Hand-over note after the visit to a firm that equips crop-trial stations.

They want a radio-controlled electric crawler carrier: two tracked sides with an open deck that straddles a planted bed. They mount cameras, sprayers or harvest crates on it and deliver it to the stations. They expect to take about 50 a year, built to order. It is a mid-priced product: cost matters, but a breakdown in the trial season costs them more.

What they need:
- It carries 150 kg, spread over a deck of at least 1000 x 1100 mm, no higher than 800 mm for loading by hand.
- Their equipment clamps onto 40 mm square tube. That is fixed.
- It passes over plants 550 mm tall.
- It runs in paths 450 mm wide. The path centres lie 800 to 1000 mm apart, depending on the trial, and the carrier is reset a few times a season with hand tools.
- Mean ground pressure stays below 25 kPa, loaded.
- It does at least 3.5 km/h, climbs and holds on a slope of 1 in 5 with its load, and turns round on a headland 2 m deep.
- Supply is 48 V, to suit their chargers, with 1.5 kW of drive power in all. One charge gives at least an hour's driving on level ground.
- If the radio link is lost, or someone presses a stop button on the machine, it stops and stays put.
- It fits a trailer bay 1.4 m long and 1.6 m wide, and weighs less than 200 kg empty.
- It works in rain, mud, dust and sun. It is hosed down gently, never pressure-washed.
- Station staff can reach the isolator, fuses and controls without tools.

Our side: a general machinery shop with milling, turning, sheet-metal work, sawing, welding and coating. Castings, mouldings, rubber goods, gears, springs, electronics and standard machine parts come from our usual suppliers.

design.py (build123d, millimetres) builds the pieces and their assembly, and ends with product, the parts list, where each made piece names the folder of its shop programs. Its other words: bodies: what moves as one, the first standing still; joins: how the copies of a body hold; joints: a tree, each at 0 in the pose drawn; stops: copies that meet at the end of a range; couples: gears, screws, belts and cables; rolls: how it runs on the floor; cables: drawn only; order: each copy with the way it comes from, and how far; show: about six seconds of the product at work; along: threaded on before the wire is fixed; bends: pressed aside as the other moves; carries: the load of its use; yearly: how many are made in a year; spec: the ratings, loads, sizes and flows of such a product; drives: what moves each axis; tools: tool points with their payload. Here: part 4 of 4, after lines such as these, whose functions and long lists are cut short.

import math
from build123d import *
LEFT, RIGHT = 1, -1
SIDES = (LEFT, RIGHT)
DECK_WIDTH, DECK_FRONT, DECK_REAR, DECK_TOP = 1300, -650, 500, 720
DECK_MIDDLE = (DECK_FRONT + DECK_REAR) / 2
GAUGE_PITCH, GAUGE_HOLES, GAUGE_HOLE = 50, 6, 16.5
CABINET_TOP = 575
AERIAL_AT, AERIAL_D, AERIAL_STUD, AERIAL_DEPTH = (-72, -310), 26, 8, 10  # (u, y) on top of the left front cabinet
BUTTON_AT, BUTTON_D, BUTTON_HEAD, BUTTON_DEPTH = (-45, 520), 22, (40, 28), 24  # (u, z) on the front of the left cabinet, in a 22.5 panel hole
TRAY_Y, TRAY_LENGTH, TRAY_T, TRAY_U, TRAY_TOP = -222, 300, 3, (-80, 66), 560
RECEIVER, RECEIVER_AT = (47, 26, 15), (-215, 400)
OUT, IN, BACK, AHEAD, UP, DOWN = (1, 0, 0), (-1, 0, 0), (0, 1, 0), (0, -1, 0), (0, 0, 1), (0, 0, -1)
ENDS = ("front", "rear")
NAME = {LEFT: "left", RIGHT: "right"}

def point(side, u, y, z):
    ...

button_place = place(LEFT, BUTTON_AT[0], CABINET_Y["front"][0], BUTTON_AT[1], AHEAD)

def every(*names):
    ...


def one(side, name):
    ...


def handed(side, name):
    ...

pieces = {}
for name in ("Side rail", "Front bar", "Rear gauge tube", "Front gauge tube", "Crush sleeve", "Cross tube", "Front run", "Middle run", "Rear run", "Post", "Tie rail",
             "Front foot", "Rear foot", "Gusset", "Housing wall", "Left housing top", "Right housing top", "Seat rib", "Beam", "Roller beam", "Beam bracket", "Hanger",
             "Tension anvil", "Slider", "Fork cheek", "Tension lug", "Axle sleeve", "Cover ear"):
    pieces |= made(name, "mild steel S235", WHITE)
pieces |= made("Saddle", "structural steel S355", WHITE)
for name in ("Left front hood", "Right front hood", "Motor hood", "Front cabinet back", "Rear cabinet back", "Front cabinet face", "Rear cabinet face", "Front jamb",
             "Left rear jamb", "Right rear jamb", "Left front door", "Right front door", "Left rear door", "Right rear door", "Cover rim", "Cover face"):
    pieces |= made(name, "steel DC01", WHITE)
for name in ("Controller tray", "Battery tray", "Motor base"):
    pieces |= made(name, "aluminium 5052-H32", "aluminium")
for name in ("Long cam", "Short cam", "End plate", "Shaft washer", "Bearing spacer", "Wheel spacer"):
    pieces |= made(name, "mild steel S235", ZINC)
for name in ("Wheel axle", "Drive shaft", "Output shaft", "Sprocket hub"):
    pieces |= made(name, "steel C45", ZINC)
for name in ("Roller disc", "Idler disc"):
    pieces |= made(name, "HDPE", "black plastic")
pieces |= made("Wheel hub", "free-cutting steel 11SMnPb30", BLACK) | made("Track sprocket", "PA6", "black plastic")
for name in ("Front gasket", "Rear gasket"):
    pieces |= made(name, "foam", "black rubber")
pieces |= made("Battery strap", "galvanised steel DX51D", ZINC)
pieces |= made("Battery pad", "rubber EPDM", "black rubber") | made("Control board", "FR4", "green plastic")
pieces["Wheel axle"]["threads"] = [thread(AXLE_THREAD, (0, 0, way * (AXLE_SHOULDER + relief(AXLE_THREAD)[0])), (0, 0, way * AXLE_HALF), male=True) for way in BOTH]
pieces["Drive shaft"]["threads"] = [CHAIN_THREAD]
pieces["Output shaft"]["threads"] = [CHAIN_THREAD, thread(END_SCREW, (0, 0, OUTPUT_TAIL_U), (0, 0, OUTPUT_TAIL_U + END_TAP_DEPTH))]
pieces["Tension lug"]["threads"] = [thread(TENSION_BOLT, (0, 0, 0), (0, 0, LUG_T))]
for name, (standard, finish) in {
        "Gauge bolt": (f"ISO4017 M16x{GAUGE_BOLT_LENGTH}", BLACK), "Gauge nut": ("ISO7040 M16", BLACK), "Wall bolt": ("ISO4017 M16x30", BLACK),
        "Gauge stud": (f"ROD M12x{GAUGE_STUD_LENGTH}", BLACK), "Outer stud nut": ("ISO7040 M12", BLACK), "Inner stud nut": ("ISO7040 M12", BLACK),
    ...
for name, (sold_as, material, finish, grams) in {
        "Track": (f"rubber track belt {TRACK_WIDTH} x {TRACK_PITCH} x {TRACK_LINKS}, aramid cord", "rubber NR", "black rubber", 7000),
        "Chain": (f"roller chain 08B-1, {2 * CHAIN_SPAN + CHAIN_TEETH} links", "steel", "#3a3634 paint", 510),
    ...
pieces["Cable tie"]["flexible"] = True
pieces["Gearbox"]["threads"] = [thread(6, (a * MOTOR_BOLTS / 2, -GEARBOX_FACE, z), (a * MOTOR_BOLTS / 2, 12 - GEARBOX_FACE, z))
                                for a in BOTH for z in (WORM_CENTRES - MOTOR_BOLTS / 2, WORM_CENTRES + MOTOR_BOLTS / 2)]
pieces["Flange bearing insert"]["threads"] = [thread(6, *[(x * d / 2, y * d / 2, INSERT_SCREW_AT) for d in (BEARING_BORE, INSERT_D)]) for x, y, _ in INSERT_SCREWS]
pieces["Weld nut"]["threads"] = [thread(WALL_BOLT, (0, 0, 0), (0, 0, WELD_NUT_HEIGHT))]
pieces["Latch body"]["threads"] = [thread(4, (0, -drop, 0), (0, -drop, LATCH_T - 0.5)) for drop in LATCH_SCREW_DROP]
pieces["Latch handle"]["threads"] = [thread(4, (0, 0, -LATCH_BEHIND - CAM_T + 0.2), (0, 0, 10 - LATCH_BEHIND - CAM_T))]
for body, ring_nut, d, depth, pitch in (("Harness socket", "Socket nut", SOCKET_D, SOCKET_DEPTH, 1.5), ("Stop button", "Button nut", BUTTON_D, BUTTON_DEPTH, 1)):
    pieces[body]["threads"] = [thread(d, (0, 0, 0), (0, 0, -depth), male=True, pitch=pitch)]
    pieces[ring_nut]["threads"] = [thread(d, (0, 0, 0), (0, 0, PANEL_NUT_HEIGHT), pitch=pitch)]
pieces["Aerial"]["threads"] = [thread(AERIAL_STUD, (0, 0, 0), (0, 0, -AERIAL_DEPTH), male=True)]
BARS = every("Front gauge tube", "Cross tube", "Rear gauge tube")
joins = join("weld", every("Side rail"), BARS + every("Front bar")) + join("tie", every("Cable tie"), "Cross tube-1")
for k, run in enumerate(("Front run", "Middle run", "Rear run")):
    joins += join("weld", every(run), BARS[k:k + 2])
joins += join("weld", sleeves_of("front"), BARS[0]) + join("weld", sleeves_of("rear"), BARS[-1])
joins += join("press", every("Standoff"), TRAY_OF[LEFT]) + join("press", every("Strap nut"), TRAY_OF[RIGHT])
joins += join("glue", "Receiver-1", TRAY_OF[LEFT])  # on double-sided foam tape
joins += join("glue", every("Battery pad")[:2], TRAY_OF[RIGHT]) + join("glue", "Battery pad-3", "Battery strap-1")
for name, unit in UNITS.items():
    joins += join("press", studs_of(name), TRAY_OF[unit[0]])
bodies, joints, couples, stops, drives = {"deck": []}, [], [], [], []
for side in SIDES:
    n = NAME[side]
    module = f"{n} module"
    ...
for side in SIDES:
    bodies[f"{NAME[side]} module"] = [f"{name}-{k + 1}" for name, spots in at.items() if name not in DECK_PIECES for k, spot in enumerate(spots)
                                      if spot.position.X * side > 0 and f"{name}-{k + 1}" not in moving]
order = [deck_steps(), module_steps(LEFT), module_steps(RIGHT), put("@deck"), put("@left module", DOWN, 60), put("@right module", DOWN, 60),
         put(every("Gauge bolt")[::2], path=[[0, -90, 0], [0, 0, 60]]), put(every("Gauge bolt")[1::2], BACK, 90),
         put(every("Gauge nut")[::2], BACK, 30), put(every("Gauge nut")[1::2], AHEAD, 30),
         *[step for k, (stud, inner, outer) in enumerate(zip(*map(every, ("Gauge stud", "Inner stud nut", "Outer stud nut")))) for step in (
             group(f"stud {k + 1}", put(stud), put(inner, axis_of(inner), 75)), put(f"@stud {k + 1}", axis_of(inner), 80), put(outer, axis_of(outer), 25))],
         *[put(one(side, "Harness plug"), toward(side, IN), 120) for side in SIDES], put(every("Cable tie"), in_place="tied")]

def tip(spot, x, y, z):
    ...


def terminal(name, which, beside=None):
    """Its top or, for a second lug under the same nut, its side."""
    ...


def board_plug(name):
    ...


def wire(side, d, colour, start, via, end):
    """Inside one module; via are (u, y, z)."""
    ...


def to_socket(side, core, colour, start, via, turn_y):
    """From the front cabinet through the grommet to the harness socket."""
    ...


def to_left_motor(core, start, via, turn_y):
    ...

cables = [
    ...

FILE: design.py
    to_socket(LEFT, "minus", "black", terminal("Motor driver", "minus"), [(5, -193, 468), (5, -140, 495)], -80),
    wire(LEFT, 6, "red", terminal("Contactor", "out"), [(-33, -146, 436), (25, -140, 450), (25, -193, 450)], terminal("Motor driver", "plus")),
    to_socket(LEFT, "phases", "black", terminal("Motor driver", "right phases"), [(8, -193, 540)], -90),
    to_socket(LEFT, "hall", "black", terminal("Motor driver", "right hall"), [(-2, -193, 518)], -85),
    to_socket(LEFT, "brake", "black", board_plug("right brake"), [(-12, -269, 390), (-12, -215, 400), (2, -100, 440)], -72),
    to_left_motor("phases", terminal("Motor driver", "left phases"), [(35, -219, 540)], -90),
    to_left_motor("hall", terminal("Motor driver", "left hall"), [(24, -219, 518)], -85),
    to_left_motor("brake", board_plug("left brake"), [(-2, -281, 367), (-2, -190, 367), (22, -150, 420), (22, -100, 480)], -70),
    wire(LEFT, 3, "red", terminal("Contactor", "in", beside=(0, -1)), [(36, -116, 404)], terminal("Control fuse", "in")),
    wire(LEFT, 3, "red", terminal("Control fuse", "out"), [(36, -140, 400), (72, -170, 400), (72, -260, 400), (40, -294, 400)], terminal("Converter", "plus")),
    wire(LEFT, 3, "black", terminal("Motor driver", "minus", beside=(-1, 0)), [(-34, -225, 468), (20, -294, 440)], terminal("Converter", "minus")),
    wire(LEFT, 3, "red", terminal("Control fuse", "out", beside=(0, 1)), [(18, -140, 372), (25, -170, 397), (25, -206, 397)], terminal("Precharge relay", "in")),
    wire(LEFT, 3, "red", terminal("Precharge relay", "out"), [(25, -224, 400), (50, -224, 400)], terminal("Precharge resistor", "in")),
    wire(LEFT, 3, "red", terminal("Precharge resistor", "out"), [(50, -206, 412), (-33, -186, 412), (-33, -166, 404)], terminal("Contactor", "out", beside=(-1, 0))),
    wire(LEFT, 4, "grey", terminal("Converter", "out"), [(20, -326, 405), (-20, -345, 405), (-25, -345, 367)], board_plug("supply")),
    wire(LEFT, 4, "grey", board_plug("stop"), [(BUTTON_AT[0], -331, 367), (BUTTON_AT[0], -359, 395), (BUTTON_AT[0], -359, BUTTON_AT[1])], tip(button_place, 0, 0, -BUTTON_DEPTH)),
    wire(LEFT, 5, "grey", board_plug("coil"), [(-36, -314, 367), (-32, -290, 381), (-28, -200, 380), (-13, -175, 428), (-13, -130, 428)], terminal("Contactor", "coil")),
    wire(LEFT, 4, "grey", board_plug("precharge"), [(-16, -297, 367), (5, -255, 404), (11, -224, 404)], terminal("Precharge relay", "coil")),
    wire(LEFT, 4, "grey", board_plug("command"), [(-8, -334, 423), (-8, -335, 466)], terminal("Motor driver", "command")),
    wire(LEFT, 4, "grey", board_plug("receiver"), [(-38, -294, 423), (-38, -230, 400)], point(LEFT, TRAY_U[0] + RECEIVER[2], RECEIVER_AT[0] - 15, RECEIVER_AT[1])),
    wire(LEFT, 2, "black", point(LEFT, *AERIAL_AT, CABINET_TOP - AERIAL_DEPTH), [(*AERIAL_AT, 557), (-55, -170, 559), (-55, -170, 420), (-50, -198, 400)],
         point(LEFT, TRAY_U[0] + RECEIVER[2], RECEIVER_AT[0] + 17, RECEIVER_AT[1])),
]

PAYLOAD_KG = 150
UNSCREWED = [{j["name"]: j["range"][1] for j in joints if j.get("comes_out") and ("after" in j) == later} for later in (False, True)]
product = {
    "name": "Gantry crawler carrier",
    "yearly": 50,
    "pieces": pieces,
    "bodies": bodies,
    "joins": joins,
    "joints": joints,
    "stops": stops,
    "couples": couples,
    "bends": [pair for end in ENDS for pair in zip(every(f"{end.title()} gasket"), [handed(side, f"{end} door") for side in SIDES])],
    "drives": drives,
    "rolls": {"along": list(AHEAD), "wheels": [[f"{NAME[side]} track", one(side, "Track sprocket")] for side in SIDES], "driven_by": "left track"},
    "tools": [{"on": "Cross tube-1", "at": [0, DECK_MIDDLE, DECK_TOP], "payload_kg": PAYLOAD_KG}],
    "carries": [{"on": BARS, "newtons": PAYLOAD_KG * 10}],
    "cables": cables,
    "order": order,
    "show": [{"move": {"left track": 540, "right track": 540}, "seconds": 2.5, "steady": True},
             {"move": {"left track": 630, "right track": 450}, "seconds": 0.8, "steady": True},
             *[{"move": screws, "seconds": 0.4} for screws in UNSCREWED],
             {"move": {f"{NAME[side]} gauge": 2 * GAUGE_PITCH for side in SIDES}, "seconds": 1.8}],
    "spec": {"size": [None, None, DECK_TOP], "grams": 145000, "volts": 48, "watts": 1500},
}
